**Background**
Home cooks, knife sharpeners and model makers want a powered way to put an even edge on a knife and to smooth small pieces of metal, wood or plastic. Full-size belt grinders are too large and too fierce for them. We want a mini belt sander with a knife guide, for a kitchen or workshop bench. We are a small sheet-metal workshop that buys catalogue parts and assembles by hand.

**Goals**
- A beginner sharpens each side of a blade at 15° ± 1°, with nothing to measure or set.
- It takes standard 330 x 30 mm endless belts, which vary by ± 3 mm in length.
- The user changes grit without tools, pushing with one thumb at no more than 40 N.
- Belt speed is at least 9 m/s at the top setting, and at most 6 m/s at the lowest.
- The belt doesn't slip when work is pressed on it with 10 N.
- It also drives our polishing heads, whose arbors have an M6 left-hand thread and need 10 mm of it.

**Constraints**
- 3,000 a year, at a low to middle price. Press tools can't be paid off at this number; a small, simple mould can.
- Power comes from our bought mains adapter: 12 to 24 V DC in seven steps, limited to 4.5 A, with a 5.5 x 2.1 mm barrel plug.
- It fits a bench space of 180 x 180 mm, is no more than 120 mm high, and weighs at most 1.5 kg.
- One finger works the switch without tipping the machine.
- Nothing bends for good under 30 N on the work, 20 N on the guide or a rough 60 N thumb at the belt change.
- Blades arrive wet, and the air carries steel and abrasive dust. Runs last about ten minutes.

# The design

**What the belt and the hand ask for**

The worst loads are 30 N pressed on the outer edge of the belt, 20 N on the guide's outer edge, and 60 N from a thumb. The 15° has to hold for any belt from 327 to 333 mm long and after any number of belt changes.

**Where the 15° comes from**

1. *Three wheels, not two.* Two 24 mm wheels would take a 330 belt at (330 − 75) / 2 = 127 mm centres. That fits the bench space and wraps the pulley by 180°. But one end of the working run would then sit on the wheel that moves for tension, and play in its mounting would tilt the surface under the blade. I put the top run between two fixed axes 120 mm apart and tension the belt with a third wheel below. The price is less wrap: 144°.

2. *One sheet carries the axes and the guide.* A separate adjustable guide would need setting, which the brief rules out. The upright is 2 mm stainless 304, cut with the motor and idler holes in one set-up, and the guide is folded forward from it. The fold line runs along the machine, so an error in the fold's angle tips the shelf across the belt but leaves the sharpening angle alone.

3. *The shelf's height.* Its underside passes 1.2 mm over the belt. A blade flat on top, 54.5 mm above the base, meets the belt about 12 mm beyond the shelf's edge. The belt runs up the slope, away from the edge, so the edge can't dig in. Between shelf and motor the wall's top lies 6 mm under the belt, so a long blade passes over it.

4. *A platen under the hand.* A 2 mm stainless angle, 64 x 42 mm, lies 0.2 mm under the belt and parallel to it, so a pressed belt keeps its 15°. From 1 mm below, a light touch wouldn't bring the belt down on it and could grind up to 1.4° out. The 0.15 mm tape of the belt's splice still clears it, though with a fold 0.1 mm out of square the tape can brush it near the upright. It reaches 6 mm past the place where the blade touches.

**Speed from a bare motor shaft**

5. *Direct drive.* A second belt stage would add two pulleys and bearings. A bought 895-size motor turns at 4,500 to 9,000 rpm on 12 to 24 V. A 23 mm tread on its shaft gives π x 0.023 x 150 = 10.8 m/s at the top and 5.4 m/s at the bottom.

6. *The pulley* is turned aluminium. Its 0.75 mm rims leave the belt 0.5 mm each side. A set screw bears on the shaft's flat. The drive turns clockwise seen from the belt side, so load tightens a left-hand arbor in the outer end.

7. *Motor screws.* They clamp only 2 mm of sheet and stretch too little to stay tight alone, so each has a ribbed conical lock washer. M4 x 6 screws enter the motor by 3.5 mm and stop 2.5 mm short of the end of its holes.

8. *Idlers from bearings.* Shielded 8 x 24 x 8 bearings run directly under the belt: four on the fixed axle, three on the moving one. This saves a turned roller, and the shields keep out coarse grit.

**Letting go of the belt with one thumb**

9. *A cranked arm.* The idler sits 24 mm from the pivot and a long M5 screw, the thumb post, 21 mm from it. The post's tip runs in a slot of the upright, which ends the swing at belt paths of 324.0 and 334.1 mm. A 330 belt gets 6.0 mm of slack; it needs about 2 mm to pass the pulley's rim. The pivot stands 22.8 mm above the base. At 22 mm a 327 belt would have only 327 − 324.6 − 2 = 0.4 mm to spare at the rim, which the play in the axles' holes can use up. The post passes the platen's leg by 0.8 mm.

10. *The spring.* Wire of 1 mm, 10 mm outside, 23 coils: 70,000 x 1⁴ / (8 x 9³ x 23) = 0.52 N/mm. Stretched 28 mm it pulls 14.6 N. On a 17 mm lever, against 21 mm for the belt, that gives 11.8 N of belt tension. With a friction of 0.3 the pulley can pull 11.8 x (e^(0.3 x 2.52) − 1) = 13 N. A spring of 0.66 N/mm would raise that to 17 N, but ask 46 N of a thumb that pushes level. A 10 mm sleeve on the moving axle holds its bearings forward, so the spring passes behind them.

11. *A pivot that can be tightened hard.* The screw clamps a steel bush, not the arm. The arm turns on the bush between two PTFE washers with 0.1 mm of end play.

**Weight, footing and live parts**

12. *2 mm sheet.* The sheet parts weigh about 540 g. In 3 mm they would add 270 g and take the machine to about 1.63 kg. In 1.5 mm the foot screws would have two pitches of thread; 2 mm gives nearly three.

13. *A base of 160 x 100 mm*, set back under the motor, on four rubber feet.

14. *A moulded ABS cover* on the motor's rear holds switch and socket. The switch's tags stay 10 mm from the motor's end plate and 5.5 mm from its boss.

**Making 3,000 a year**

- Base, upright, platen, arm: laser-cut 304, tumbled. Bends have an inside radius of one thickness. Small threads, the arm's pivot and the stud's hole are drilled after cutting.
- Pulley: turned from 6061 bar, with tread and bore in one chucking so that they run true.
- Pivot bush: turned free-cutting steel, zinc-plated.
- Spring: coiled stainless 301 with open hooks.
- Cover: injection-moulded, with slides for the vents.
- Feet: compression-moulded, tapered to release.
- Bought: motor, bearings, belt, switch, socket, PTFE washers, sleeve, fasteners, adapter.

**Putting it together**

1. Screw the feet to the base. Press the spring's stud into the upright and bolt the upright down while the motor is still out of the way.
2. Try the platen's fold against a square and bend it true to 0.1 mm at the outer edge. Fit the platen, with its screws left loose, and the stud's first nut.
3. Fit the motor, with a lock washer under each head. The pulley's rim will partly overhang these heads.
4. Build the fixed idler on its axle. Stand a 2 mm thick straightedge on its bearings, just in front of the shelf, and on a 23 mm gauge roller on the motor's shaft. Raise the platen until it nips a 0.2 mm feeler under the straightedge at both ends, and tighten its screws.
5. Build the arm with its idler and post. Grease the bush, fit arm and washers, and tighten the pivot to 4 N m with a flat of its nut toward the belt.
6. Hook on the spring and fit the stud's second nut.
7. Set the pulley against a 7 mm gauge and tighten its screw.
8. Fit socket and switch in the cover, solder and sleeve the leads, and push the cover on.
9. Lift the idler and slip on a belt.

**Check against the brief**

- *15° ± 1°:* met by calculation, to be tested, with the platen set from a straightedge: the play in its screw holes alone would let it tilt by 1 mm in 20, or 2.9°. Hole clearances can shift the axes by 0.35 mm in 120, or 0.2°; a fold line 0.2 mm askew over 42 mm adds 0.3°. The straightedge sets the platen's gap only at the front; a platen fold trued to 0.1 mm in 42 can leave it 0.07 mm wider at the belt's edge near the upright. A touch there lighter than 11.8 x 0.27 x (1/40 + 1/80) = 0.12 N doesn't bring the belt down on the platen, and can be up to 0.27 in 40, or 0.4°, out. Together that is 0.9°. With the fold left 0.5° off it would be 0.46 in 40, or 0.7°, and 1.2° together. The heat and wear where a pressed belt rubs on the platen are to be tested.
- *Belts of 330 ± 3 mm:* met at nominal sizes; to be tested at 327 and 333 mm. Below about 326 mm a belt won't pass the pulley's rim, which leaves 1 mm to spare at the short end; at the long end it is 334.1 − 333 = 1.1 mm. All the play in the axles' holes, if it fell the same way, could use up either, so these holes must be drawn smaller before release. One of 335 isn't tensioned.
- *Thumb at most 40 N:* met by estimate, to be tested: about 20 N if the post is pushed down and away from the motor. A strictly level push, which would take 46 N with a spring of 0.66 N/mm, takes 46 x 0.52 / 0.66 = 36 N, too near the limit to go unmeasured.
- *Speed:* met unloaded, 10.8 and 5.4 m/s. The motor slows under load.
- *No slip at 10 N:* not shown. The 13 N of pull by calculation is enough only while work and platen together drag on the belt with less than 1.3 times the press. That drag is to be measured; if it is more, the tread needs a better grip.
- *Polishing arbors:* met, 11.5 mm of thread below the countersink.
- *Adapter:* met for plug and voltage; 24 V x 4.5 A = 108 W covers the motor only if its 100 W is what it draws, not what it delivers, which its maker must confirm.
- *Size:* met without the adapter's plug, about 160 x 156 x 103 mm; 24 mm of the depth is left for the plug. Plug and cable bend must be measured against that, and an angled plug asked for if they need more. The fixed axle's tip stands 10 mm in front of the base.
- *Mass:* met by calculation: motor 495 g, bearings 126 g, sheet 540 g, the rest about 200 g, so 1.36 kg.
- *Switch without tipping:* the switch takes 3 N. With the centre of mass reckoned 41 mm behind the front feet, tipping takes 13.3 x 41 / 85 = 6.4 N. To be tested.
- *30 N on the work:* met; 30 x 38.5 / 23.8 = 49 MPa through the platen's screw holes, where 304 yields near 200.
- *20 N on the guide:* met; 20 x 38 / 28 = 27 MPa at the fold.
- *60 N thumb:* met for the post by calculation: it sees 60 x 29 / 6.9 = 250 MPa, which a class 8.8 screw bears. The arm isn't shown to bear it: the post loads its 3 mm sheet with 60 x 35 = 2,100 N mm, still to be worked out at the post's hole. The PTFE washers under it are to be tested.
- *Water and dust:* the frame is stainless and the bearings are shielded, but nothing is sealed. One of the cover's vents faces up over a cooling slot of the motor, so both can fall in; it needs a hood, which isn't in the model yet. To be tested.
- *Ten-minute runs:* motor temperature to be tested.
- *Price:* not costed. Parts, labour and the two moulds, the cover's with slides, must be costed at 3,000 a year before release. The bush's journal must be turned to suit each lot of arms and washers, which costs some care.

There is no tracking adjuster. Parallel axles and the pulley's rims must hold the belt; to be tested.

**Next**

Once the axles' holes are drawn smaller and the upper vent has its hood, four trials hold up the release:

1. Measure the angle of lightly ground blades, and the platen's heat and wear.
2. Try belts of 327 and 333 mm.
3. Measure the thumb's push and the belt's grip.
4. Run it loaded for ten minutes in wet dust, watching the motor's heat and the belt's tracking, and press the post with 60 N.

design.py (build123d, millimetres) builds the pieces and their assembly, and ends with product, the parts list, where each made piece names the folder of its shop programs. Its other words: bodies: what moves as one, the first standing still; joins: how the copies of a body hold; joints: a tree, each at 0 in the pose drawn; holds_by: the pair that keeps a setting, or hand, or load; stops: copies that meet at the end of a range; couples: gears, screws, belts and cables; springs: their two ends; cables: drawn only; order: each copy with the way it comes from, and how far; show: about six seconds of the product at work; carries: the load of its use; yearly: how many are made in a year; spec: the ratings, loads, sizes and flows of such a product.

FILE: design.py
"""Mini belt sander with a 15 degree knife guide, for 330 x 30 belts."""
from math import atan2, cos, degrees, radians, sin, tan

from build123d import *

# The upright's front face is y = 0; a place on it is (x, height above the base).

# Holes
M4, M5, M6, M8 = 4, 5, 6, 8
CLEAR_M4, CLEAR_M6, CLEAR_M8 = 4.5, 6.4, 8.4

# Sheet of base, upright and platen, and their inside bend radius
SHEET = 2

# Base and feet
LENGTH, BASE_FRONT, BASE_R = 160, 41, 8
BASE_DEPTH = 100  # carries the rear feet well back under the motor
FOOT_H, FOOT_TOP_D, FOOT_SOLE_D, FOOT_R, FOOT_INSET = 11.5, 15, 12.5, 1.5, 9
FOOT_WEB, FOOT_RECESS_D = 4.5, 8.6
DECK = FOOT_H + SHEET
BASE_MIDDLE = BASE_DEPTH / 2 - BASE_FRONT
FEET = [(i * (LENGTH / 2 - FOOT_INSET), BASE_MIDDLE + j * (BASE_DEPTH / 2 - FOOT_INSET)) for j in (-1, 1) for i in (-1, 1)]

# Belt path
SLOPE, SPAN = 15, 120
BELT_W, BELT_T = 30, 0.5
SPLICE_L, SPLICE_T, SPLICE_AT = 12, 0.15, 0.75  # the tape inside the joint, and how far up the short run it lies
TOWER_R = 26
MOTOR = Vector(LENGTH / 2 - TOWER_R, 63.5)
TREAD_D, RIM_D, RIM_W, TREAD_W, PULLEY_GAP = 23, 24.5, 2, 31, 7
PULLEY_L = TREAD_W + 2 * RIM_W
BEARING_D, BEARING_W, FIXED_STACK, TENSION_STACK = 24, 8, 4, 3
INNER_RING_D, OUTER_RING_BORE, SHIELD_SUNK, SHIELD_NOTCHES = 12, 20.5, 0.5, 8


def polar(length, angle):
    return Vector(length * cos(radians(angle)), length * sin(radians(angle)))


def under_belt(down_slope, depth):
    """A place measured from where the top run meets the pulley: down the slope, and below the belt's back."""
    return MOTOR + polar(TREAD_D / 2 - depth, SLOPE + 90) - polar(down_slope, SLOPE)


IDLER = under_belt(SPAN, BEARING_D / 2)

# Upright
GUIDE_W, GUIDE_H, GUIDE_REACH, CORNER_R = 42, 54.5, 38, 3
EDGE_DROP = 6  # of the sloping edge below the belt
FLANGE_W = 22
FLANGE_SCREWS = [(x, 14) for x in (-65, 0, 65)]

# Platen
PLATEN_L, PLATEN_W, PLATEN_GAP, PLATEN_AT = 64, 42, 0.2, 53.5  # the gap clears the belt's splice
PLATEN_LEG, PLATEN_TAPER, PLATEN_SCREW_DROP, PLATEN_SCREW_PITCH = 15.5, 65, 10.5, 20
PLATEN_SCREWS = [under_belt(PLATEN_AT + i * PLATEN_SCREW_PITCH / 2, PLATEN_GAP + PLATEN_SCREW_DROP) for i in (-1, 1)]

# Tension arm
PIVOT = Vector(-4.5, 22.8)
IDLER_LEG, POST_LEG, POST_ANGLE = 24, 21, 135
ARM_T = 3
ARM_R, POST_EYE_R, CROTCH_R, POST_L = 7.5, 5.5, 3, 40
ARM_LIFT, ARM_DROP, SLOT_PLAY = 15, 13, 0.6  # belt paths from 324.0 to 334.1, drawn at 329.3
PIVOT_D, PIVOT_PLAY, END_PLAY = 9, 0.08, 0.1
BUSH_D, BUSH_BORE, BUSH_FLANGE = 18, 6.1, 2  # keeps the arm and its wide washer behind the belt's edge
THRUST_WASHER = BUSH_D, 9.2, 0.5  # PTFE, one on each face of the arm
ARM_GAP = BUSH_FLANGE + THRUST_WASHER[2]
ARM_FRONT = ARM_GAP + ARM_T
BUSH_L = ARM_FRONT + THRUST_WASHER[2] + END_PLAY  # the journal is turned to suit each lot of arms and washers
TENSIONER, POST = PIVOT + Vector(IDLER_LEG, 0), PIVOT + polar(POST_LEG, POST_ANGLE)
ANCHOR = Vector(46, 47.5)
ANCHOR_L = 15  # a pressed-in stud, flush under the motor

# Motor, 895 frame: 5 mm shaft with a flat, 17.5 mm boss, two M4 holes 29 apart
CAN_D, MOTOR_PITCH = 48, 29
CAN_L, BOSS_D, BOSS_H = 70, 17.5, 4.5
SHAFT_D, SHAFT_PLAY, SHAFT_L, FLAT_AT, FLAT_L = 5, 0.02, 23, 2, 14
MOTOR_THREAD_L, COOLING_W = 6, 7  # the width of the can's two cooling slots
TAG_AT, TAG = 12.5, (0.5, 4.8, 7)  # the two terminals, on a diagonal
MOTOR_SCREWS = [MOTOR + Vector(i * MOTOR_PITCH / 2, 0) for i in (-1, 1)]
PULLEY_MOUTH, EDGE_BREAK = 0.5, 0.3
PULLEY_THREAD_L = 12  # M6 left-hand: the pulley turns clockwise and so draws an arbor tight
SET_SCREW_AT, SET_SCREW_L = 9, 8  # from the pulley's inner face

# Cover: pushed on the can until its ribs meet the motor's end and its barbs drop into the cooling slots
COVER_D, BARREL_L, COVER_AT, WALL, DRAFT, COVER_R = 50.9, 44, 45, 1.2, 0.6, 3
COVER_L, COVER_END_D = 54, 42  # the tapered end keeps the live tags 5 clear of the motor
VENT_AT, VENT_L, VENT_W, VENT_BAR = 5.5, 15, 4, 2  # over the motor's cooling slots
BARB_ARC, BARB_L, BARB_BITE, BARB_BACK = 34, 2.8, 0.35, 0.3  # its back slopes, to strip off the core
RIBS, RIB_T, RIB_H = 4, 0.9, 3
CAN_END = SHEET + CAN_L - COVER_AT  # from the cover's rim
COOLING_FROM = VENT_AT - VENT_W / 2
SWITCH_AT, SWITCH_HOLE = 8, (19.2, 12.9, 0.3)  # snap-in rocker, 19 x 13 cut-out
ROCKER_AT, ROCKER_THROW = 1, 20
JACK_AT, JACK_HOLE = -10, 8.2  # 5.5 x 2.1 barrel socket, M8 body
JACK_TAGS, SWITCH_TAGS = (5, 13), (7, 17)  # pitch and reach of the solder tags
INLETS, INLET_L, INLET_W = [(i * x, 0) for i in (-1, 1) for x in (13, 17)], 10, 2.5

# Standard fasteners: standard, thread, length
SCREWS = {
    "Foot screw": ("ISO7045", M4, 8), "Flange screw": ("ISO7045", M4, 10), "Platen screw": ("ISO7045", M4, 10),
    "Motor screw": ("ISO7045", M4, 6), "Set screw": ("ISO4026", M4, SET_SCREW_L), "Post": ("ISO4762", M5, POST_L),
    "Fixed axle": ("ISO4017", M8, 55),  # threaded up to its head
    "Tension axle": ("ultra-low-head socket screw", M8, 45), "Pivot screw": ("ISO7380", M6, 20),
}
HEADS = {  # diameter, height, rim under the dome, key or cross
    ("ISO7045", M4): (8, 3.1, 1.4, 4), ("ISO4026", M4): (0, 0, 0, 2), ("ISO4762", M5): (8.5, 5, 4.5, 4),
    ("ISO7380", M6): (10.5, 3.3, 0.5, 4), ("ultra-low-head socket screw", M8): (13, 1.5, 1.2, 4),
}
HEX_HEAD_H = 5.3
NUTS = {M4: (7, 3.2), M5: (8, 4.7), M6: (10, 5.2), M8: (13, 6.8)}  # across flats, height
LOCKNUT_H, THIN_NUT_H = {M4: 5, M5: 6.2, M6: 7}, {M8: 4}
WASHER_M8, WIDE_WASHER = (16, 8.4, 1.6), (18, 6.4, 1.6)  # outside, bore, thickness
LOCK_WASHER = 7, 4.3, 0.5  # ribbed and conical, pressed flat under each motor screw's head
SLEEVE = 12, 8.2, 10  # between the arm and its bearings, so that the spring passes behind them

# Spring: each hook lies against its lock nut and bears on the far side of its screw
SPRING_D, WIRE, COILS, SPRING_FREE = 10, 1, 23, 44
HOOK_PLAY = 0.2


def spot(place, out=0):
    """A place on the upright, so far out toward the belt, in the product's frame."""
    return Vector(place.X, -out, DECK + place.Y)


POST_SEAT = spot(POST, ARM_FRONT + LOCKNUT_H[M5] + WIRE / 2 + HOOK_PLAY)
ANCHOR_SEAT = spot(ANCHOR, LOCKNUT_H[M4] + WIRE / 2 + HOOK_PLAY)
SPRING_WAY = (ANCHOR_SEAT - POST_SEAT).normalized()
SPRING_FROM = POST_SEAT - SPRING_WAY * (M5 + WIRE) / 2
SPRING_TO = ANCHOR_SEAT + SPRING_WAY * (M4 + WIRE) / 2
SPRING_L = round((SPRING_TO - SPRING_FROM).length, 1)

ON_FLOOR = (Align.CENTER, Align.CENTER, Align.MIN)
HANGING = (Align.CENTER, Align.CENTER, Align.MAX)


def corners_at(sketch, *places):
    return [sketch.vertices().sort_by_distance(place)[0] for place in places]


def make_base():
    with BuildPart() as base:
        with BuildSketch(), Locations((0, BASE_MIDDLE)):
            RectangleRounded(LENGTH, BASE_DEPTH, BASE_R)
        extrude(amount=SHEET)
        with Locations(*FEET):
            Hole(M4 / 2)
        with Locations(*FLANGE_SCREWS):
            Hole(CLEAR_M4 / 2)
    return base.part


def upright_outline(bottom, guide_top):
    """The upright from the front, between the two heights at which its flanges end."""
    left, right, tower = -LENGTH / 2, LENGTH / 2, MOTOR.X - TOWER_R
    edge = under_belt(0, EDGE_DROP)
    notches = [(x, edge.Y + (x - edge.X) * tan(radians(SLOPE))) for x in (tower, left + GUIDE_W)]
    with BuildSketch() as outline:
        with BuildLine():
            Polyline((tower, MOTOR.Y), *notches, (left + GUIDE_W, guide_top), (left, guide_top), (left, bottom), (right, bottom), (right, MOTOR.Y))
            RadiusArc((tower, MOTOR.Y), (right, MOTOR.Y), TOWER_R)
        make_face()
        fillet(corners_at(outline, *notches), SHEET / 2)
        for places, d in ([MOTOR], BOSS_D + 0.3), (MOTOR_SCREWS + PLATEN_SCREWS, CLEAR_M4), ([PIVOT], CLEAR_M6), ([IDLER], CLEAR_M8):
            with Locations(*places):
                Circle(d / 2, mode=Mode.SUBTRACT)
        # The post's tip runs in this slot behind the arm, and its ends stop the arm
        lost = degrees(SLOT_PLAY / POST_LEG)
        with BuildLine(mode=Mode.PRIVATE) as swing:
            CenterArc(PIVOT, POST_LEG, POST_ANGLE - ARM_DROP + lost, ARM_DROP + ARM_LIFT - 2 * lost)
        SlotArc(swing.edge(), M5 + 2 * SLOT_PLAY, mode=Mode.SUBTRACT)
    return outline.sketch


def folded_leg(plane, reach, width, t):
    """A flange with its bend. The plane's origin is the outer corner, x runs out along the flange, y back along the wall."""
    with BuildPart() as leg:
        with BuildSketch(plane) as section:
            Polygon((0, 0), (reach, 0), (reach, t), (t, t), (t, 3 * t), (0, 3 * t), align=None)
            fillet(corners_at(section, (t, t)), t)
            fillet(corners_at(section, (0, 0)), 2 * t)
        extrude(amount=width / 2, both=True)
        fillet(leg.edges().filter_by(Axis(plane.origin, plane.y_dir)).group_by(Axis(plane.origin, plane.x_dir))[-1], CORNER_R)
    return leg.part


def make_upright():
    with BuildPart() as upright:
        with BuildSketch(Plane.XZ):
            add(upright_outline(2 * SHEET, GUIDE_H - 2 * SHEET))
        extrude(amount=-SHEET)
        add(folded_leg(Plane((0, 0, 0), (0, 1, 0), (1, 0, 0)), FLANGE_W, LENGTH, SHEET))
        add(folded_leg(Plane(((GUIDE_W - LENGTH) / 2, SHEET, GUIDE_H), (0, -1, 0), (1, 0, 0)), GUIDE_REACH + SHEET, GUIDE_W, SHEET))
        with Locations(*FLANGE_SCREWS):
            Hole(CLEAR_M4 / 2, 2 * SHEET)
        with Locations(Plane.XZ), Locations(ANCHOR):
            Hole(M4 / 2, 2 * SHEET)
    return upright.part


def platen_leg():
    with BuildSketch() as leg:
        with Locations((0, -3 * SHEET)):
            Trapezoid(PLATEN_L, PLATEN_LEG - 3 * SHEET, 90 - PLATEN_TAPER, rotation=180, align=(Align.CENTER, Align.MIN))
        fillet(leg.vertices().group_by(Axis.Y)[0], CORNER_R)
        with Locations((0, -PLATEN_SCREW_DROP)), GridLocations(PLATEN_SCREW_PITCH, 0, 2, 1):
            Circle(CLEAR_M4 / 2, mode=Mode.SUBTRACT)
    return leg.sketch


def make_platen():
    with BuildPart() as platen:
        with BuildSketch(Plane.XZ):
            add(platen_leg())
        extrude(amount=SHEET)
        add(folded_leg(Plane((0, 0, 0), (0, -1, 0), (1, 0, 0)), PLATEN_W, PLATEN_L, SHEET))
    return platen.part


def hull_corners(circles):
    """Where the outer tangents leave and meet circles (centre, radius) that are listed anticlockwise."""
    corners = []
    for (a, ra), (b, rb) in zip(circles, circles[1:] + circles[:1]):
        run = b - a
        side = degrees(atan2(run.Y, run.X) - atan2((run.length**2 - (ra - rb) ** 2) ** 0.5, ra - rb))
        corners += [a + polar(ra, side), b + polar(rb, side)]
    return corners


def hull(circles):
    """The outline that a taut band takes round the circles."""
    with BuildSketch() as outline:
        Polygon(*hull_corners(circles), align=None)
        for centre, r in circles:
            with Locations(centre):
                Circle(r)
    return outline.sketch


def make_arm():
    with BuildPart() as arm:
        with BuildSketch() as outline:
            spine = [(POST - PIVOT, POST_EYE_R), (Vector(), ARM_R), (TENSIONER - PIVOT, ARM_R)]
            for ends in zip(spine, spine[1:]):
                add(hull(ends))
            fillet(corners_at(outline, polar(ARM_R, POST_ANGLE / 2)), CROTCH_R)
        extrude(amount=ARM_T)
        for place, d in (PIVOT, PIVOT_D), (TENSIONER, CLEAR_M8), (POST, M5):
            with Locations(place - PIVOT):
                Hole(d / 2)
    return arm.part


def make_bush():
    """The lock nut draws the wide washer tight on the greased journal's end, which leaves the arm its end play."""
    with BuildPart() as bush:
        Cylinder(BUSH_D / 2, BUSH_FLANGE, align=ON_FLOOR)
        chamfer(bush.edges().filter_by(GeomType.CIRCLE), EDGE_BREAK)
        Cylinder((PIVOT_D - PIVOT_PLAY) / 2, BUSH_L, align=ON_FLOOR)
        Hole(BUSH_BORE / 2)
    return bush.part


def make_pulley():
    with BuildPart() as pulley:
        Cylinder(RIM_D / 2, PULLEY_L, align=ON_FLOOR)
        chamfer(pulley.edges().filter_by(GeomType.CIRCLE), EDGE_BREAK)
        with BuildSketch(Plane.XZ), Locations((TREAD_D / 2, RIM_W)):
            Rectangle(RIM_D - TREAD_D, TREAD_W, align=Align.MIN)
        revolve(axis=Axis.Z, mode=Mode.SUBTRACT)
        Hole(SHAFT_D / 2)
        with Locations((0, 0, PULLEY_L)):
            CounterSinkHole(M6 / 2, M6 / 2 + PULLEY_MOUTH, PULLEY_THREAD_L, 90)
        with Locations(Plane.YZ.offset(TREAD_D / 2)), Locations((0, SET_SCREW_AT)):
            Hole(M4 / 2, TREAD_D / 2)
    return pulley.part


def make_foot():
    with BuildPart() as foot:
        Cone(FOOT_SOLE_D / 2, FOOT_TOP_D / 2, FOOT_H, align=ON_FLOOR)
        fillet(foot.edges().sort_by(Axis.Z)[0], FOOT_R)
        with Locations(-Plane.XY):
            CounterBoreHole(CLEAR_M4 / 2, FOOT_RECESS_D / 2, FOOT_H - FOOT_WEB)
    return foot.part


def vent_slots():
    with BuildSketch() as slots:
        SlotOverall(VENT_L, VENT_W)
        Rectangle(VENT_BAR, VENT_W, mode=Mode.SUBTRACT)
        fillet(slots.vertices().filter_by(lambda v: abs(v.X) < VENT_BAR), WALL / 2)
    return slots.sketch


def cover_body(inset=0):
    """The cover's outside, or what lies a wall inside it."""
    corners = (COVER_D / 2 - BARREL_L * tan(radians(DRAFT)), BARREL_L), (COVER_END_D / 2, COVER_L)
    with BuildPart() as body:
        with BuildSketch(Plane.XZ) as section:
            Polygon((0, 0), (COVER_D / 2, 0), *corners, (0, COVER_L), align=None)
            fillet(corners_at(section, *corners), COVER_R)
        revolve(axis=Axis.Z)
        if inset:
            offset(amount=-inset, openings=body.faces().sort_by(Axis.Z)[0], mode=Mode.SUBTRACT)
    return body.part


def cover_room():
    """The hollow, round the ribs and the barbs."""
    wall, tip, catch = COVER_D / 2 - WALL, CAN_D / 2 - BARB_BITE, COOLING_FROM + COOLING_W
    with BuildPart() as room:
        add(cover_body(WALL))
        with BuildSketch(Plane.XY.offset(CAN_END)), PolarLocations(wall, RIBS):
            Rectangle(2 * RIB_H, RIB_T)
        extrude(amount=COVER_L - CAN_END, taper=-DRAFT, mode=Mode.SUBTRACT)
        for side in 90, 270:
            with BuildSketch(Plane.XZ.rotated((0, 0, side - BARB_ARC / 2))):
                Polygon((wall, catch - BARB_L), (wall, catch), (tip, catch - BARB_BACK), align=None)
            revolve(axis=Axis.Z, revolution_arc=BARB_ARC, mode=Mode.SUBTRACT)
    return room.part


def make_cover():
    with BuildPart() as cover:
        add(cover_body())
        add(cover_room(), mode=Mode.SUBTRACT)
        with BuildSketch(Plane.XZ), Locations((0, VENT_AT)):
            add(vent_slots())
        extrude(amount=COVER_D, both=True, mode=Mode.SUBTRACT)
        with BuildSketch(Plane.XY.offset(COVER_L)):
            with Locations((0, SWITCH_AT)):
                RectangleRounded(*SWITCH_HOLE)
            with Locations((0, JACK_AT)):
                Circle(JACK_HOLE / 2)
            with Locations(*INLETS):
                SlotOverall(INLET_L, INLET_W, rotation=90)
        extrude(amount=-WALL, mode=Mode.SUBTRACT)
    return cover.part


def make_spring():
    return make_ring(SPRING_D, SPRING_D - 2 * WIRE, SPRING_L)


# Bought parts

def make_belt():
    wheels = [(IDLER, BEARING_D / 2), (TENSIONER, BEARING_D / 2), (MOTOR, TREAD_D / 2)]
    with BuildPart() as belt:
        with BuildSketch():
            add(hull([(centre, r + BELT_T) for centre, r in wheels]))
            add(hull(wheels), mode=Mode.SUBTRACT)
            start, end = hull_corners(wheels)[2:4]
            with Locations(start + (end - start) * SPLICE_AT):
                Rectangle(SPLICE_L, 2 * SPLICE_T, rotation=(end - start).get_angle(Vector(1, 0)))
        extrude(amount=BELT_W)
    return belt.part


def make_motor():
    with BuildPart() as motor:
        Cylinder(CAN_D / 2, CAN_L, align=HANGING)
        fillet(motor.edges().sort_by(Axis.Z)[-1], 2)
        with Locations((0, 0, -CAN_L / 2)):
            Cylinder(BOSS_D / 2, CAN_L + 2 * BOSS_H)
        with Locations(*[(-i * TAG_AT, i * TAG_AT, -CAN_L) for i in (-1, 1)]):
            Box(*TAG, align=HANGING)
        with GridLocations(MOTOR_PITCH, 0, 2, 1):
            Hole(M4 / 2, MOTOR_THREAD_L)
        with Locations((0, 0, BOSS_H)):
            Hole(SHAFT_D / 2 + SHAFT_PLAY, CAN_L)
        with Locations(*[(0, i * CAN_D / 2, SHEET - COVER_AT - COOLING_FROM) for i in (-1, 1)]):
            Box(VENT_L, 10, COOLING_W, align=HANGING, mode=Mode.SUBTRACT)  # cooling slots
    return motor.part


def make_shaft():
    with BuildPart() as shaft:
        with Locations((0, 0, SHAFT_L)):
            Cylinder((SHAFT_D - SHAFT_PLAY) / 2, SHAFT_L + CAN_L - BOSS_H, align=HANGING)
        with Locations((FLAT_AT, 0, SHAFT_L)):
            Box(SHAFT_D, SHAFT_D, FLAT_L, align=(Align.MIN, Align.CENTER, Align.MAX), mode=Mode.SUBTRACT)
    return shaft.part


def make_ring(outside, bore, height):
    with BuildPart() as ring:
        Cylinder(outside / 2, height, align=ON_FLOOR)
        Hole(bore / 2)
    return ring.part


def make_outer_ring():
    with BuildPart() as ring:
        add(make_ring(BEARING_D, INNER_RING_D + 0.1, BEARING_W))
        chamfer(ring.edges().filter_by(GeomType.CIRCLE).group_by(SortBy.RADIUS)[-1], EDGE_BREAK)
        with BuildSketch(-Plane.XY, Plane.XY.offset(BEARING_W)):
            Circle(OUTER_RING_BORE / 2)
        extrude(amount=-SHIELD_SUNK, mode=Mode.SUBTRACT)
        with BuildSketch(-Plane.XY, Plane.XY.offset(BEARING_W)):  # the shields' crimp grooves and notches
            Circle(OUTER_RING_BORE / 2)
            Circle(OUTER_RING_BORE / 2 - 1, mode=Mode.SUBTRACT)
            with PolarLocations(OUTER_RING_BORE / 2 - 1, SHIELD_NOTCHES):
                Rectangle(1.2, 0.4)
        extrude(amount=-2 * SHIELD_SUNK, mode=Mode.SUBTRACT)
    return ring.part


def make_nut(d, height=None, locking=False):
    flats, height = NUTS[d][0], height or NUTS[d][1]
    with BuildPart() as nut:
        Cylinder(0.58 * flats, height, align=ON_FLOOR)
        chamfer(nut.edges().filter_by(GeomType.CIRCLE), 0.08 * flats)
        with BuildSketch():
            RegularPolygon(flats / 2, 6, major_radius=False)
        extrude(amount=height, mode=Mode.INTERSECT)
        if locking:
            Cylinder(0.47 * flats, LOCKNUT_H[d], align=ON_FLOOR)
            fillet(nut.edges().sort_by(Axis.Z)[-1], 0.1 * flats)
        Hole(d / 2)
    return nut.part

def make_screw(name):
    standard, d, length = SCREWS[name]
    head, height, rim, key = HEADS[standard, d]
    with BuildPart() as screw:
        Cylinder(d / 2, length, align=HANGING)
        chamfer(screw.edges().sort_by(Axis.Z)[0], d / 10)
        if head:
            crown = (max(0.6 * key, head / 2 - 2 * (height - rim)), height)
            with BuildSketch(Plane.XZ):
                with BuildLine():
                    Polyline(crown, (0, height), (0, 0), (head / 2, 0), (head / 2, rim))
                    RadiusArc(crown, (head / 2, rim), 0.6 * head)
                make_face()
            revolve(axis=Axis.Z)
        with BuildSketch(Plane.XY.offset(height)):
            if standard == "ISO7045":
                Rectangle(key, key / 4)
                Rectangle(key / 4, key)
            else:
                RegularPolygon(key / 2, 6, major_radius=False)
        extrude(amount=-key / 2, mode=Mode.SUBTRACT)
    return screw.part


def make_bolt(name):
    _, d, length = SCREWS[name]
    with BuildPart() as bolt:
        add(make_nut(d, HEX_HEAD_H))
        with Locations((0, 0, HEX_HEAD_H)):
            Cylinder(d / 2, HEX_HEAD_H + length, align=HANGING)
        chamfer(bolt.edges().sort_by(Axis.Z)[0], d / 10)
    return bolt.part


def make_stud():
    with BuildPart() as stud:
        Cylinder(M4 / 2, ANCHOR_L, align=ON_FLOOR)
        chamfer(stud.edges().sort_by(Axis.Z)[-1], M4 / 10)
    return stud.part

def make_switch():
    with BuildPart() as switch:
        Box(21, 15, 2, align=ON_FLOOR)
        Box(19, 12.7, 11, align=HANGING)
        with BuildSketch(Plane.XZ):  # the sprung catches
            Polygon((-10.1, -WALL), (-9.5, -6), (9.5, -6), (10.1, -WALL), align=None)
        extrude(amount=2, both=True)
        with GridLocations(SWITCH_TAGS[0], 0, 2, 1):
            Box(0.8, 4.8, SWITCH_TAGS[1], align=HANGING)
        Box(16.6, 10.4, 8, mode=Mode.SUBTRACT)
    return switch.part


def make_rocker():
    with BuildPart() as rocker:
        with BuildSketch(Plane.XZ):
            Polygon((-7.5, -1), (7.5, -1), (7.5, 2.8), (0, 2), (-7.5, 2.8), align=None)
        extrude(amount=5.15, both=True)
    return rocker.part


def make_jack():
    with BuildPart() as jack:
        Cylinder(5, 2, align=ON_FLOOR)
        Cylinder(M8 / 2, 8, align=HANGING)
        Cylinder(3.25, 9, align=HANGING)
        with GridLocations(JACK_TAGS[0], 0, 2, 1):
            Box(0.4, 2.5, JACK_TAGS[1], align=HANGING)
        with BuildSketch(Plane.XY.offset(2)):
            Circle(2.85)
            Circle(1, mode=Mode.SUBTRACT)
        extrude(amount=-9, mode=Mode.SUBTRACT)
    return jack.part


def front(place, out=0, turn=0):
    """Seats a piece at a place on the upright with its z toward the belt side."""
    return Location(Plane(spot(place, out), (1, 0, 0), (0, -1, 0))) * Rot(Z=turn)


def back(place, out=0, turn=0):
    """The same with its z toward the motor side; its y stays up."""
    return front(place, out, turn) * Rot(Y=180)


SPACER = NUTS[M8][1] + WASHER_M8[2]
FIXED_SEATS = [SPACER + k * BEARING_W for k in range(FIXED_STACK)]
TENSION_SEATS = [ARM_FRONT + SLEEVE[2] + k * BEARING_W for k in range(TENSION_STACK)]
BEARINGS = [(IDLER, out) for out in FIXED_SEATS] + [(TENSIONER, out) for out in TENSION_SEATS]
PLATEN_PLACE = Pos(spot(under_belt(PLATEN_AT, PLATEN_GAP))) * Rot(Y=-SLOPE)
COVER_END = back(MOTOR, -COVER_AT - COVER_L)
ROCKER_PLACE = COVER_END * Pos(0, SWITCH_AT, ROCKER_AT)

if __name__ == "__main__":
    foot, nut_m8, washer_m8 = make_foot(), make_nut(M8), make_ring(*WASHER_M8)
    screw = {name: (make_bolt if name == "Fixed axle" else make_screw)(name) for name in SCREWS}
    locknut_m4, thrust_washer, lock_washer = make_nut(M4, locking=True), make_ring(*THRUST_WASHER), make_ring(*LOCK_WASHER)
    inner_ring, outer_ring = make_ring(INNER_RING_D, M8, BEARING_W), make_outer_ring()
    assembly = Compound(children=[
        Pos(Z=FOOT_H) * make_base(),  # Base-1
        *[Pos(x, y) * foot for x, y in FEET],  # Foot
        *[Pos(x, y, FOOT_H - FOOT_WEB) * Rot(X=180) * screw["Foot screw"] for x, y in FEET],  # Foot screw
        Pos(Z=DECK) * make_upright(),  # Upright-1
        *[Pos(x, y, DECK + SHEET) * screw["Flange screw"] for x, y in FLANGE_SCREWS],  # Flange screw
        *[Pos(x, y, FOOT_H) * Rot(X=180) * locknut_m4 for x, y in FLANGE_SCREWS],  # Flange nut
        PLATEN_PLACE * make_platen(),  # Platen-1
        *[front(place, SHEET) * screw["Platen screw"] for place in PLATEN_SCREWS],  # Platen screw
        *[back(place, -SHEET) * locknut_m4 for place in PLATEN_SCREWS],  # Platen nut
        front(MOTOR, -SHEET) * make_motor(),  # Motor-1
        front(MOTOR, -SHEET, 90) * make_shaft(),  # Motor shaft-1
        *[front(place) * lock_washer for place in MOTOR_SCREWS],  # Lock washer
        *[front(place, LOCK_WASHER[2], 45) * screw["Motor screw"] for place in MOTOR_SCREWS],  # Motor screw
        front(MOTOR, PULLEY_GAP, 90) * make_pulley(),  # Pulley-1
        front(MOTOR, PULLEY_GAP + SET_SCREW_AT, 90) * Pos(X=FLAT_AT + SET_SCREW_L) * Rot(Y=90) * screw["Set screw"],  # Set screw-1
        back(IDLER, -SHEET - WASHER_M8[2]) * screw["Fixed axle"],  # Fixed axle-1
        back(TENSIONER, ARM_GAP) * screw["Tension axle"],  # Tension axle-1
        front(IDLER) * nut_m8,  # Inner nut-1
        front(IDLER, NUTS[M8][1]) * washer_m8,  # Axle washer-1
        back(IDLER, -SHEET) * washer_m8,  # Axle washer-2
        front(TENSIONER, ARM_FRONT) * make_ring(*SLEEVE),  # Sleeve-1
        *[front(place, out) * inner_ring for place, out in BEARINGS],  # Inner ring
        *[front(place, out) * outer_ring for place, out in BEARINGS],  # Outer ring
        front(IDLER, FIXED_SEATS[-1] + BEARING_W, -8) * nut_m8,  # Outer nut-1
        front(TENSIONER, TENSION_SEATS[-1] + BEARING_W, 25) * nut_m8,  # Outer nut-2
        back(PIVOT, -SHEET) * screw["Pivot screw"],  # Pivot screw-1
        front(PIVOT) * make_bush(),  # Pivot bush-1
        front(PIVOT, ARM_GAP) * make_arm(),  # Arm-1
        *[front(PIVOT, out) * thrust_washer for out in (BUSH_FLANGE, ARM_FRONT + END_PLAY)],  # Thrust washer
        front(PIVOT, BUSH_L) * make_ring(*WIDE_WASHER),  # Wide washer-1
        front(PIVOT, BUSH_L + WIDE_WASHER[2], -5) * make_nut(M6, locking=True),  # Pivot nut-1
        front(POST, POST_L - SHEET, 30) * screw["Post"],  # Post-1
        front(POST, ARM_FRONT) * make_nut(M5, locking=True),  # Post nut-1
        front(ANCHOR, -SHEET) * make_stud(),  # Anchor stud-1
        *[front(ANCHOR, out) * locknut_m4 for out in (0, LOCKNUT_H[M4] + WIRE + 2 * HOOK_PLAY)],  # Anchor nut
        Location(Plane(SPRING_FROM, SPRING_WAY.cross(Vector(0, 1, 0)), SPRING_WAY)) * make_spring(),  # Spring-1
        front(Vector(), PULLEY_GAP + (PULLEY_L - BELT_W) / 2) * make_belt(),  # Belt-1
        back(MOTOR, -COVER_AT) * make_cover(),  # Cover-1
        COVER_END * Pos(Y=SWITCH_AT) * make_switch(),  # Switch-1
        ROCKER_PLACE * Rot(Y=-ROCKER_THROW / 2) * make_rocker(),  # Rocker-1
        COVER_END * Pos(Y=JACK_AT) * make_jack(),  # Socket-1
        COVER_END * Pos(0, JACK_AT, -WALL - THIN_NUT_H[M8]) * make_nut(M8, THIN_NUT_H[M8]),  # Socket nut-1
    ])


def copies(name, count, first=1):
    return [f"{name}-{k}" for k in range(first, first + count)]


def put(names, way, travel):
    return {"put": names, "from": way, "travel": travel}


def tag(tags, y, side, heading):
    """A lead's end on one of a pair of solder tags inside the cover."""
    pitch, reach = tags
    return ["frame", (COVER_END * Pos(side * pitch / 2, y, 2 - reach)).position, heading]


def lead(colour, start, end):
    return {"d": 1.6, "finish": f"{colour} plastic", "through": [start, end]}


FRONT, BACK, UP, DOWN, LEFT = (0, -1, 0), (0, 1, 0), (0, 0, 1), (0, 0, -1), (-1, 0, 0)
RINGS = range(1, len(BEARINGS) + 1)
STAINLESS = {"material": "stainless steel 304", "finish": "stainless steel"}
MOTOR_UNIT = "brushed DC motor 895, 12-24 V 100 W 9000 rpm, with fan"
BEARING_UNIT = "ball bearing 628-ZZ 8x24x8"
SWITCH_UNIT = "snap-in rocker switch 21 x 15, on-off, 10 A at 24 V, light action 3 N"
MOTOR_TAGS = 2 * TAG_AT, COVER_L - CAN_END - TAG[2] / 2


def stack(first, count):
    return [put([f"Inner ring-{k}", f"Outer ring-{k}"], FRONT, 45) for k in range(first, first + count)]


# A bought, isolated seven-step mains adapter, 12 to 24 V, plugs into the socket, sets the speed and limits the current to 4.5 A
product = {
    "name": "Mini belt sander with knife guide",
    "yearly": 3000,
    "pieces": {
        "Base": {"folder": "base", **STAINLESS},
        "Upright": {"folder": "upright", **STAINLESS},
        "Platen": {"folder": "platen", **STAINLESS},
        "Arm": {"folder": "arm", **STAINLESS},
        "Spring": {"folder": "spring", "material": "stainless spring steel 301", "finish": "stainless steel"},
        "Pivot bush": {"folder": "pivot_bush", "material": "free-cutting steel 11SMnPb30", "finish": "zinc steel"},
        "Pulley": {"folder": "pulley", "material": "aluminium 6061-T6", "finish": "aluminium"},
        "Cover": {"folder": "cover", "material": "ABS", "finish": "#c4f57a plastic"},
        "Foot": {"folder": "foot", "material": "rubber", "finish": "black rubber"},
        "Motor": {"bought": MOTOR_UNIT, "finish": "zinc steel", "grams": 480,
                  "threads": [{"male": False, "d": M4, "pitch": 0.7, "from": [i * MOTOR_PITCH / 2, 0, 0], "to": [i * MOTOR_PITCH / 2, 0, -MOTOR_THREAD_L]} for i in (-1, 1)]},
        "Motor shaft": {"bought": MOTOR_UNIT, "finish": "steel", "grams": 15},
        "Inner ring": {"bought": BEARING_UNIT, "material": "bearing steel 100Cr6", "finish": "steel", "grams": 4},
        "Outer ring": {"bought": BEARING_UNIT, "material": "bearing steel 100Cr6", "finish": "steel", "grams": 14},
        "Belt": {"bought": "abrasive belt 330 x 30, aluminium oxide on cloth", "material": "fabric", "finish": "#8c4f58 fabric", "inside": "#6b4a40 fabric", "grams": 6},
        "Switch": {"bought": SWITCH_UNIT, "material": "PA6", "finish": "black plastic", "grams": 3},
        "Rocker": {"bought": SWITCH_UNIT, "material": "PA6", "finish": "black plastic", "grams": 1},
        "Socket": {"bought": "JACK 5.5x2.1"},  # the kind rated 5 A or more
        "Socket nut": {"bought": "ISO4035 M8x1"},
        **{name: {"bought": f"{standard} M{d}x{length}", "finish": "zinc steel"} for name, (standard, d, length) in SCREWS.items()},
        "Tension axle": {"bought": "{} M{}x{}, head 13 x 1.5".format(*SCREWS["Tension axle"]), "material": "bolt steel 23MnB4", "finish": "zinc steel",
                         "threads": [{"male": True, "d": M8, "pitch": 1.25, "from": [0, 0, 0], "to": [0, 0, -SCREWS["Tension axle"][2]]}]},
        "Inner nut": {"bought": "ISO4032 M8"},
        "Outer nut": {"bought": "ISO4032 M8"},
        "Axle washer": {"bought": "ISO7089 M8"},
        "Wide washer": {"bought": "wide washer ISO 7093 M6, 6.4 x 18 x 1.6", "material": "stainless steel 304", "finish": "stainless steel"},
        "Lock washer": {"bought": "ribbed lock washer M4, Schnorr type S, 4.3 x 7 x 0.5", "material": "spring steel", "finish": "zinc steel"},
        "Thrust washer": {"bought": "PTFE thrust washer 9.2 x 18 x 0.5", "material": "PTFE", "finish": "white plastic"},
        "Sleeve": {"bought": "steel spacer sleeve 8.2 x 12 x 10", "material": "mild steel S235", "finish": "zinc steel"},
        "Pivot nut": {"bought": "ISO7040 M6"},
        "Post nut": {"bought": "ISO7040 M5"},
        "Anchor stud": {"bought": f"STUD M4x{ANCHOR_L}", "finish": "stainless steel"},  # the hardened kind that clinches in 304
        **{name: {"bought": "ISO10511 M4"} for name in ("Anchor nut", "Flange nut", "Platen nut")},
    },
    "bodies": {
        "frame": ["Base-1"],
        "rotor": ["Motor shaft-1", "Pulley-1", "Set screw-1"],
        "arm": ["Arm-1", "Tension axle-1", "Sleeve-1", *copies("Inner ring", TENSION_STACK, FIXED_STACK + 1), "Outer nut-2", "Post-1", "Post nut-1"],
        "rocker": ["Rocker-1"],
        **{f"ring {k}": [f"Outer ring-{k}"] for k in RINGS},
    },
    # The set screw, the motor's and the feet's screws and the axles' plain nuts are set with threadlocker
    "joins": [["Anchor stud-1", "Upright-1", "press"], ["Switch-1", "Cover-1", "snap"], ["Cover-1", "Motor-1", "snap"]],
    "joints": [
        {"name": "switch", "type": "hinge", "on": "frame", "moves": "rocker", "at": ROCKER_PLACE.position, "axis": UP, "range": [0, ROCKER_THROW], "holds_by": ["Rocker-1", "Switch-1"]},
        {"name": "drive", "type": "hinge", "on": "frame", "moves": "rotor", "at": spot(MOTOR), "axis": BACK},
        {"name": "release", "type": "hinge", "on": "frame", "moves": "arm", "at": spot(PIVOT, ARM_GAP), "axis": FRONT, "range": [0, ARM_LIFT]},
        *[{"name": f"idler {k}", "type": "hinge", "on": "frame" if k <= FIXED_STACK else "arm", "moves": f"ring {k}", "at": spot(*seat), "axis": BACK}
          for k, seat in zip(RINGS, BEARINGS)],
    ],
    "stops": [{"joint": "release", "at": 0, "between": [f"Outer ring-{FIXED_STACK + 2}", "Belt-1"]},
              {"joint": "release", "at": ARM_LIFT, "between": ["Post-1", "Upright-1"]}],
    "couples": [{"follows": f"idler {k}", "drive": "drive", "between": [f"Outer ring-{k}", "Pulley-1"], "belt": "Belt-1"} for k in RINGS],
    "springs": [{"copy": "Spring-1", "from": ["arm", SPRING_FROM], "to": ["frame", SPRING_TO]}],
    "cables": [  # socket's pin, switch, motor, socket's sleeve; 0.5 mm2, soldered, each tag under heat-shrink sleeve, the motor's two with 60 mm of slack
        lead("red", tag(JACK_TAGS, JACK_AT, 1, UP), tag(SWITCH_TAGS, SWITCH_AT, -1, (0, -1, 1))),
        lead("red", tag(SWITCH_TAGS, SWITCH_AT, 1, LEFT), tag(MOTOR_TAGS, TAG_AT, 1, LEFT)),
        lead("black", tag(MOTOR_TAGS, -TAG_AT, -1, LEFT), tag(JACK_TAGS, JACK_AT, -1, LEFT)),
    ],
    "order": [
        put(["Base-1"], UP, 20),
        put(copies("Foot", 4), DOWN, 15),
        put(copies("Foot screw", 4), DOWN, 20),
        {"group": "upright", "steps": [put(["Upright-1"], UP, 20), put(["Anchor stud-1"], BACK, 20)]},
        put(["@upright"], UP, 20),
        put(copies("Flange screw", 3), UP, 15),
        put(copies("Flange nut", 3), DOWN, 15),
        put(["Platen-1"], FRONT, 45),
        put(copies("Platen screw", 2), FRONT, 55),
        put(copies("Platen nut", 2), BACK, 15),  # left loose until the platen is set from the fixed idler and the motor's shaft
        put(["Anchor nut-1"], FRONT, 45),
        put(["Motor-1", "Motor shaft-1"], BACK, 55),
        put(copies("Lock washer", 2), FRONT, 45),
        put(copies("Motor screw", 2), FRONT, 45),
        put(["Axle washer-2"], BACK, 10),
        put(["Fixed axle-1"], BACK, 60),
        put(["Inner nut-1"], FRONT, 55),
        put(["Axle washer-1"], FRONT, 50),
        *stack(1, FIXED_STACK),
        put(["Outer nut-1"], FRONT, 15),
        {"group": "tensioner", "steps": [
            put(["Arm-1"], FRONT, 10),
            put(["Tension axle-1"], BACK, 50),
            put(["Sleeve-1"], FRONT, 45),
            *stack(FIXED_STACK + 1, TENSION_STACK),
            put(["Outer nut-2"], FRONT, 15),
            {"group": "post", "steps": [put(["Post-1"], FRONT, 10), put(["Post nut-1"], BACK, 20)]},
            put(["@post"], FRONT, 15),
        ]},
        put(["Pivot screw-1"], BACK, 25),
        put(["Pivot bush-1"], FRONT, 25),
        put(["Thrust washer-1"], FRONT, 25),
        put(["@tensioner"], FRONT, 50),
        put(["Thrust washer-2"], FRONT, 40),
        put(["Wide washer-1"], FRONT, 40),
        put(["Pivot nut-1"], FRONT, 40),  # held with a flat toward the belt while the screw is tightened to 4 N m
        put(["Spring-1"], FRONT, 45),  # hooked on the post, then stretched over the stud
        put(["Anchor nut-2"], FRONT, 40),
        put(["Pulley-1"], FRONT, 40),  # against a gauge as thick as PULLEY_GAP
        put(["Set screw-1"], UP, 20),
        {"group": "cover", "steps": [put(["Cover-1"], BACK, 10), put(["Socket-1"], BACK, 20), put(["Socket nut-1"], FRONT, 60), put(["Switch-1", "Rocker-1"], BACK, 20)]},
        put(["@cover"], BACK, 35),
        put(["Belt-1"], FRONT, 45),  # with the arm lifted, and flexed over the pulley's rim
    ],
    "show": [
        {"move": {"release": ARM_LIFT}, "seconds": 1},
        {"move": {"release": 0}, "seconds": 0.8},
        {"move": {"switch": ROCKER_THROW}, "seconds": 0.3},
        {"move": {"drive": 2160}, "seconds": 4, "steady": True},
    ],
    "carries": [{"on": ["Platen-1"], "newtons": 30}],
    "spec": {"volts": 24, "watts": 100, "size": [LENGTH, None, None],
             "loads": [{"on": "Upright-1", "newtons": 20, "way": DOWN, "at": spot(Vector((GUIDE_W - LENGTH) / 2, GUIDE_H), GUIDE_REACH / 2)},
                       {"joint": "release", "newtons": 60}]},
}
